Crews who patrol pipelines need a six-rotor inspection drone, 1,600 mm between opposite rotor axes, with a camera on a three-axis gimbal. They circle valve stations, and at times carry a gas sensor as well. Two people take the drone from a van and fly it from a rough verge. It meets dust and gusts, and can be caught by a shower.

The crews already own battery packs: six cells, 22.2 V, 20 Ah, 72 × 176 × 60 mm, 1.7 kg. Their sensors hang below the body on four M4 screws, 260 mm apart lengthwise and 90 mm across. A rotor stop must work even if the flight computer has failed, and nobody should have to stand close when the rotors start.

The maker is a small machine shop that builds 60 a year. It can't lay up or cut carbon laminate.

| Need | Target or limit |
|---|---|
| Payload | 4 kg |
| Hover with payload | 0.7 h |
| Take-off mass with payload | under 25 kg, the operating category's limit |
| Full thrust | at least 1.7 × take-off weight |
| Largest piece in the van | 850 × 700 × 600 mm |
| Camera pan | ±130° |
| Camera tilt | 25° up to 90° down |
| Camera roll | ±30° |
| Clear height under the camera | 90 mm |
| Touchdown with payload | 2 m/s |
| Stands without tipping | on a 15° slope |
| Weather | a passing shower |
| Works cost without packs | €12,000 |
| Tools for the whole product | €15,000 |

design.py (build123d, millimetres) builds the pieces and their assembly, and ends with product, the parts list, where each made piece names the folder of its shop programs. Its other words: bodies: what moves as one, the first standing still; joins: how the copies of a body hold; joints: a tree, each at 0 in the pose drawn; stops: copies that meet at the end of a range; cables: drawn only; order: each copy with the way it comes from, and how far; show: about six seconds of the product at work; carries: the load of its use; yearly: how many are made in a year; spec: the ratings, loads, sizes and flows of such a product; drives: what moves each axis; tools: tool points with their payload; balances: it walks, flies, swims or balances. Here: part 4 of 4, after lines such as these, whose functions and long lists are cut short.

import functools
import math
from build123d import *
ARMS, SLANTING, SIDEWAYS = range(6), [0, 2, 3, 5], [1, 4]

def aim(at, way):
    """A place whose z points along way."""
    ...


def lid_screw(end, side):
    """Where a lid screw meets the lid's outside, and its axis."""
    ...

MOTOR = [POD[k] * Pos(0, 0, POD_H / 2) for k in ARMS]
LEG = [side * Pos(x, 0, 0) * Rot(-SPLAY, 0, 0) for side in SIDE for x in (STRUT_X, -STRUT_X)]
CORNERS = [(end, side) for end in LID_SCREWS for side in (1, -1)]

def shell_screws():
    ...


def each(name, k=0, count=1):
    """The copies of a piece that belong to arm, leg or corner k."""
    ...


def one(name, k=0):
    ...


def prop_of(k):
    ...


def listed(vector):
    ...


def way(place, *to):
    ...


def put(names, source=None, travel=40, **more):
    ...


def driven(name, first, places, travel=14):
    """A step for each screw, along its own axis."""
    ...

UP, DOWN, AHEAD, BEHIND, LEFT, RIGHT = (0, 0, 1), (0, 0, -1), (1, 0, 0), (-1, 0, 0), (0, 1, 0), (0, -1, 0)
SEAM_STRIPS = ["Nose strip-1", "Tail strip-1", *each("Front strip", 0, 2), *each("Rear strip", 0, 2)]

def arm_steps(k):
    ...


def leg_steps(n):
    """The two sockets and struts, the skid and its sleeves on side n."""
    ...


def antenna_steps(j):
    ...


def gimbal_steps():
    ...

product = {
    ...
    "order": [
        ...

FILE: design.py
        {"group": "top", "steps": [
            put("Upper deck-1"), put(each("Pack socket", 0, 4) + each("Fuse holder", 0, 2) + each("Main switch", 0, 2), DOWN, 18), put(each("Panel screw", 0, 16), UP, 10), put(each("Series link", 0, 4), DOWN, 8),
            put(each("Fuse", 0, 2), UP, 20), put(each("Pack stop", 0, 2), UP, 10), put(each("Stop screw", 0, 4), UP, 14), put(each("Stop nut", 0, 4), DOWN, 10),
            put(each("Strap eye", 0, 8), DOWN, 56), put(each("Shell standoff", 0, 4), UP, 10), put(each("Shell screw", 0, 4), DOWN, 12),
            put(each("Front post", 0, 2) + each("Rear post", 0, 2), UP, 10), put(each("Post screw", 0, 4), DOWN, 12),
            *driven("Post insert", 0, [aim(*lid_screw(*corner)) for corner in CORNERS], 8), put(each("Battery pad", 0, 2), UP, 10), put(each("Satellite receiver", 0, 2), UP, 10)]},
        put("@top", UP, 30), put(each("Rib screw", 1, 24), UP, 14),
        {"group": "belly", "steps": [put("Lower shell-1"), put(SEAM_STRIPS, UP, 20), put([*each("Grommet", 0, 3), "Gimbal grommet-1"], DOWN, 8), put("Arming button-1", DOWN, 22), put("Button nut-1", UP, 22)]},
        put("@belly", DOWN, 120), put(each("Hard point washer", 0, 4), DOWN, 8), put(each("Hard point screw", 1, 4), DOWN, 14), put(each("Blanking plug", 0, 2), DOWN, 8),
        put("Upper shell-1", UP, 110), put(each("Shell screw", 1, 4), UP, 12), *driven("Seam screw", 0, shell_screws()[4:]), put("Lid gasket-1", UP, 20),
        *leg_steps(0), *leg_steps(1),
        put("@board", DOWN, 60), put(each("Cover spacer", 0, 4), DOWN, 20), put("Belly cover-1", DOWN, 20), put(each("Cover screw", 0, 4), DOWN, 10),
        put("Compass-1", way(LEG[3], 0, 1, 0), 20), put(each("Cable tie", 0, 2), in_place="tied"),
        *antenna_steps(0), *antenna_steps(1), *(step for k in ARMS for step in arm_steps(k)), *gimbal_steps(),
        put(each("Battery pack", 0, 4), UP, 110), put(each("Strap", 0, 4), in_place="threaded"), put(each("Pack plug", 0, 4), UP, 60),
        put("Lid-1", UP, 60), *driven("Lid screw", 0, [aim(*lid_screw(*corner)) for corner in CORNERS], 10),
        put([prop_of(k) for k in ARMS], UP, 20), put(each("Clamp disc", 0, 6), UP, 10), put(each("Propeller screw", 0, 24), UP, 25),
    ],
    "show": [
        {"move": {f"rotor {k + 1}": 360 for k in ARMS}, "seconds": 1},
        {"move": {**{f"rotor {k + 1}": 1440 for k in ARMS}, "tilt": 50, "pan": -90}, "seconds": 1.5, "steady": True},
        {"move": {**{f"rotor {k + 1}": 2880 for k in ARMS}, "tilt": 100, "pan": 90, "roll": 25}, "seconds": 2, "steady": True},
        {"move": {**{f"rotor {k + 1}": 3600 for k in ARMS}, "tilt": -20, "pan": 40, "roll": -25}, "seconds": 1, "steady": True},
        {"move": {**{f"rotor {k + 1}": 3960 for k in ARMS}, "tilt": 0, "pan": 0, "roll": 0}, "seconds": 1},
    ],
    "spec": {"grams": 18500, "volts": 44.4, "watts": 2200, "run_hours": 0.7,
             "loads": [{"on": one("Pod", k), "newtons": 72, "way": UP, "at": listed(MOTOR[k].position)} for k in (0, 1)]},  # a rotor's full thrust
}
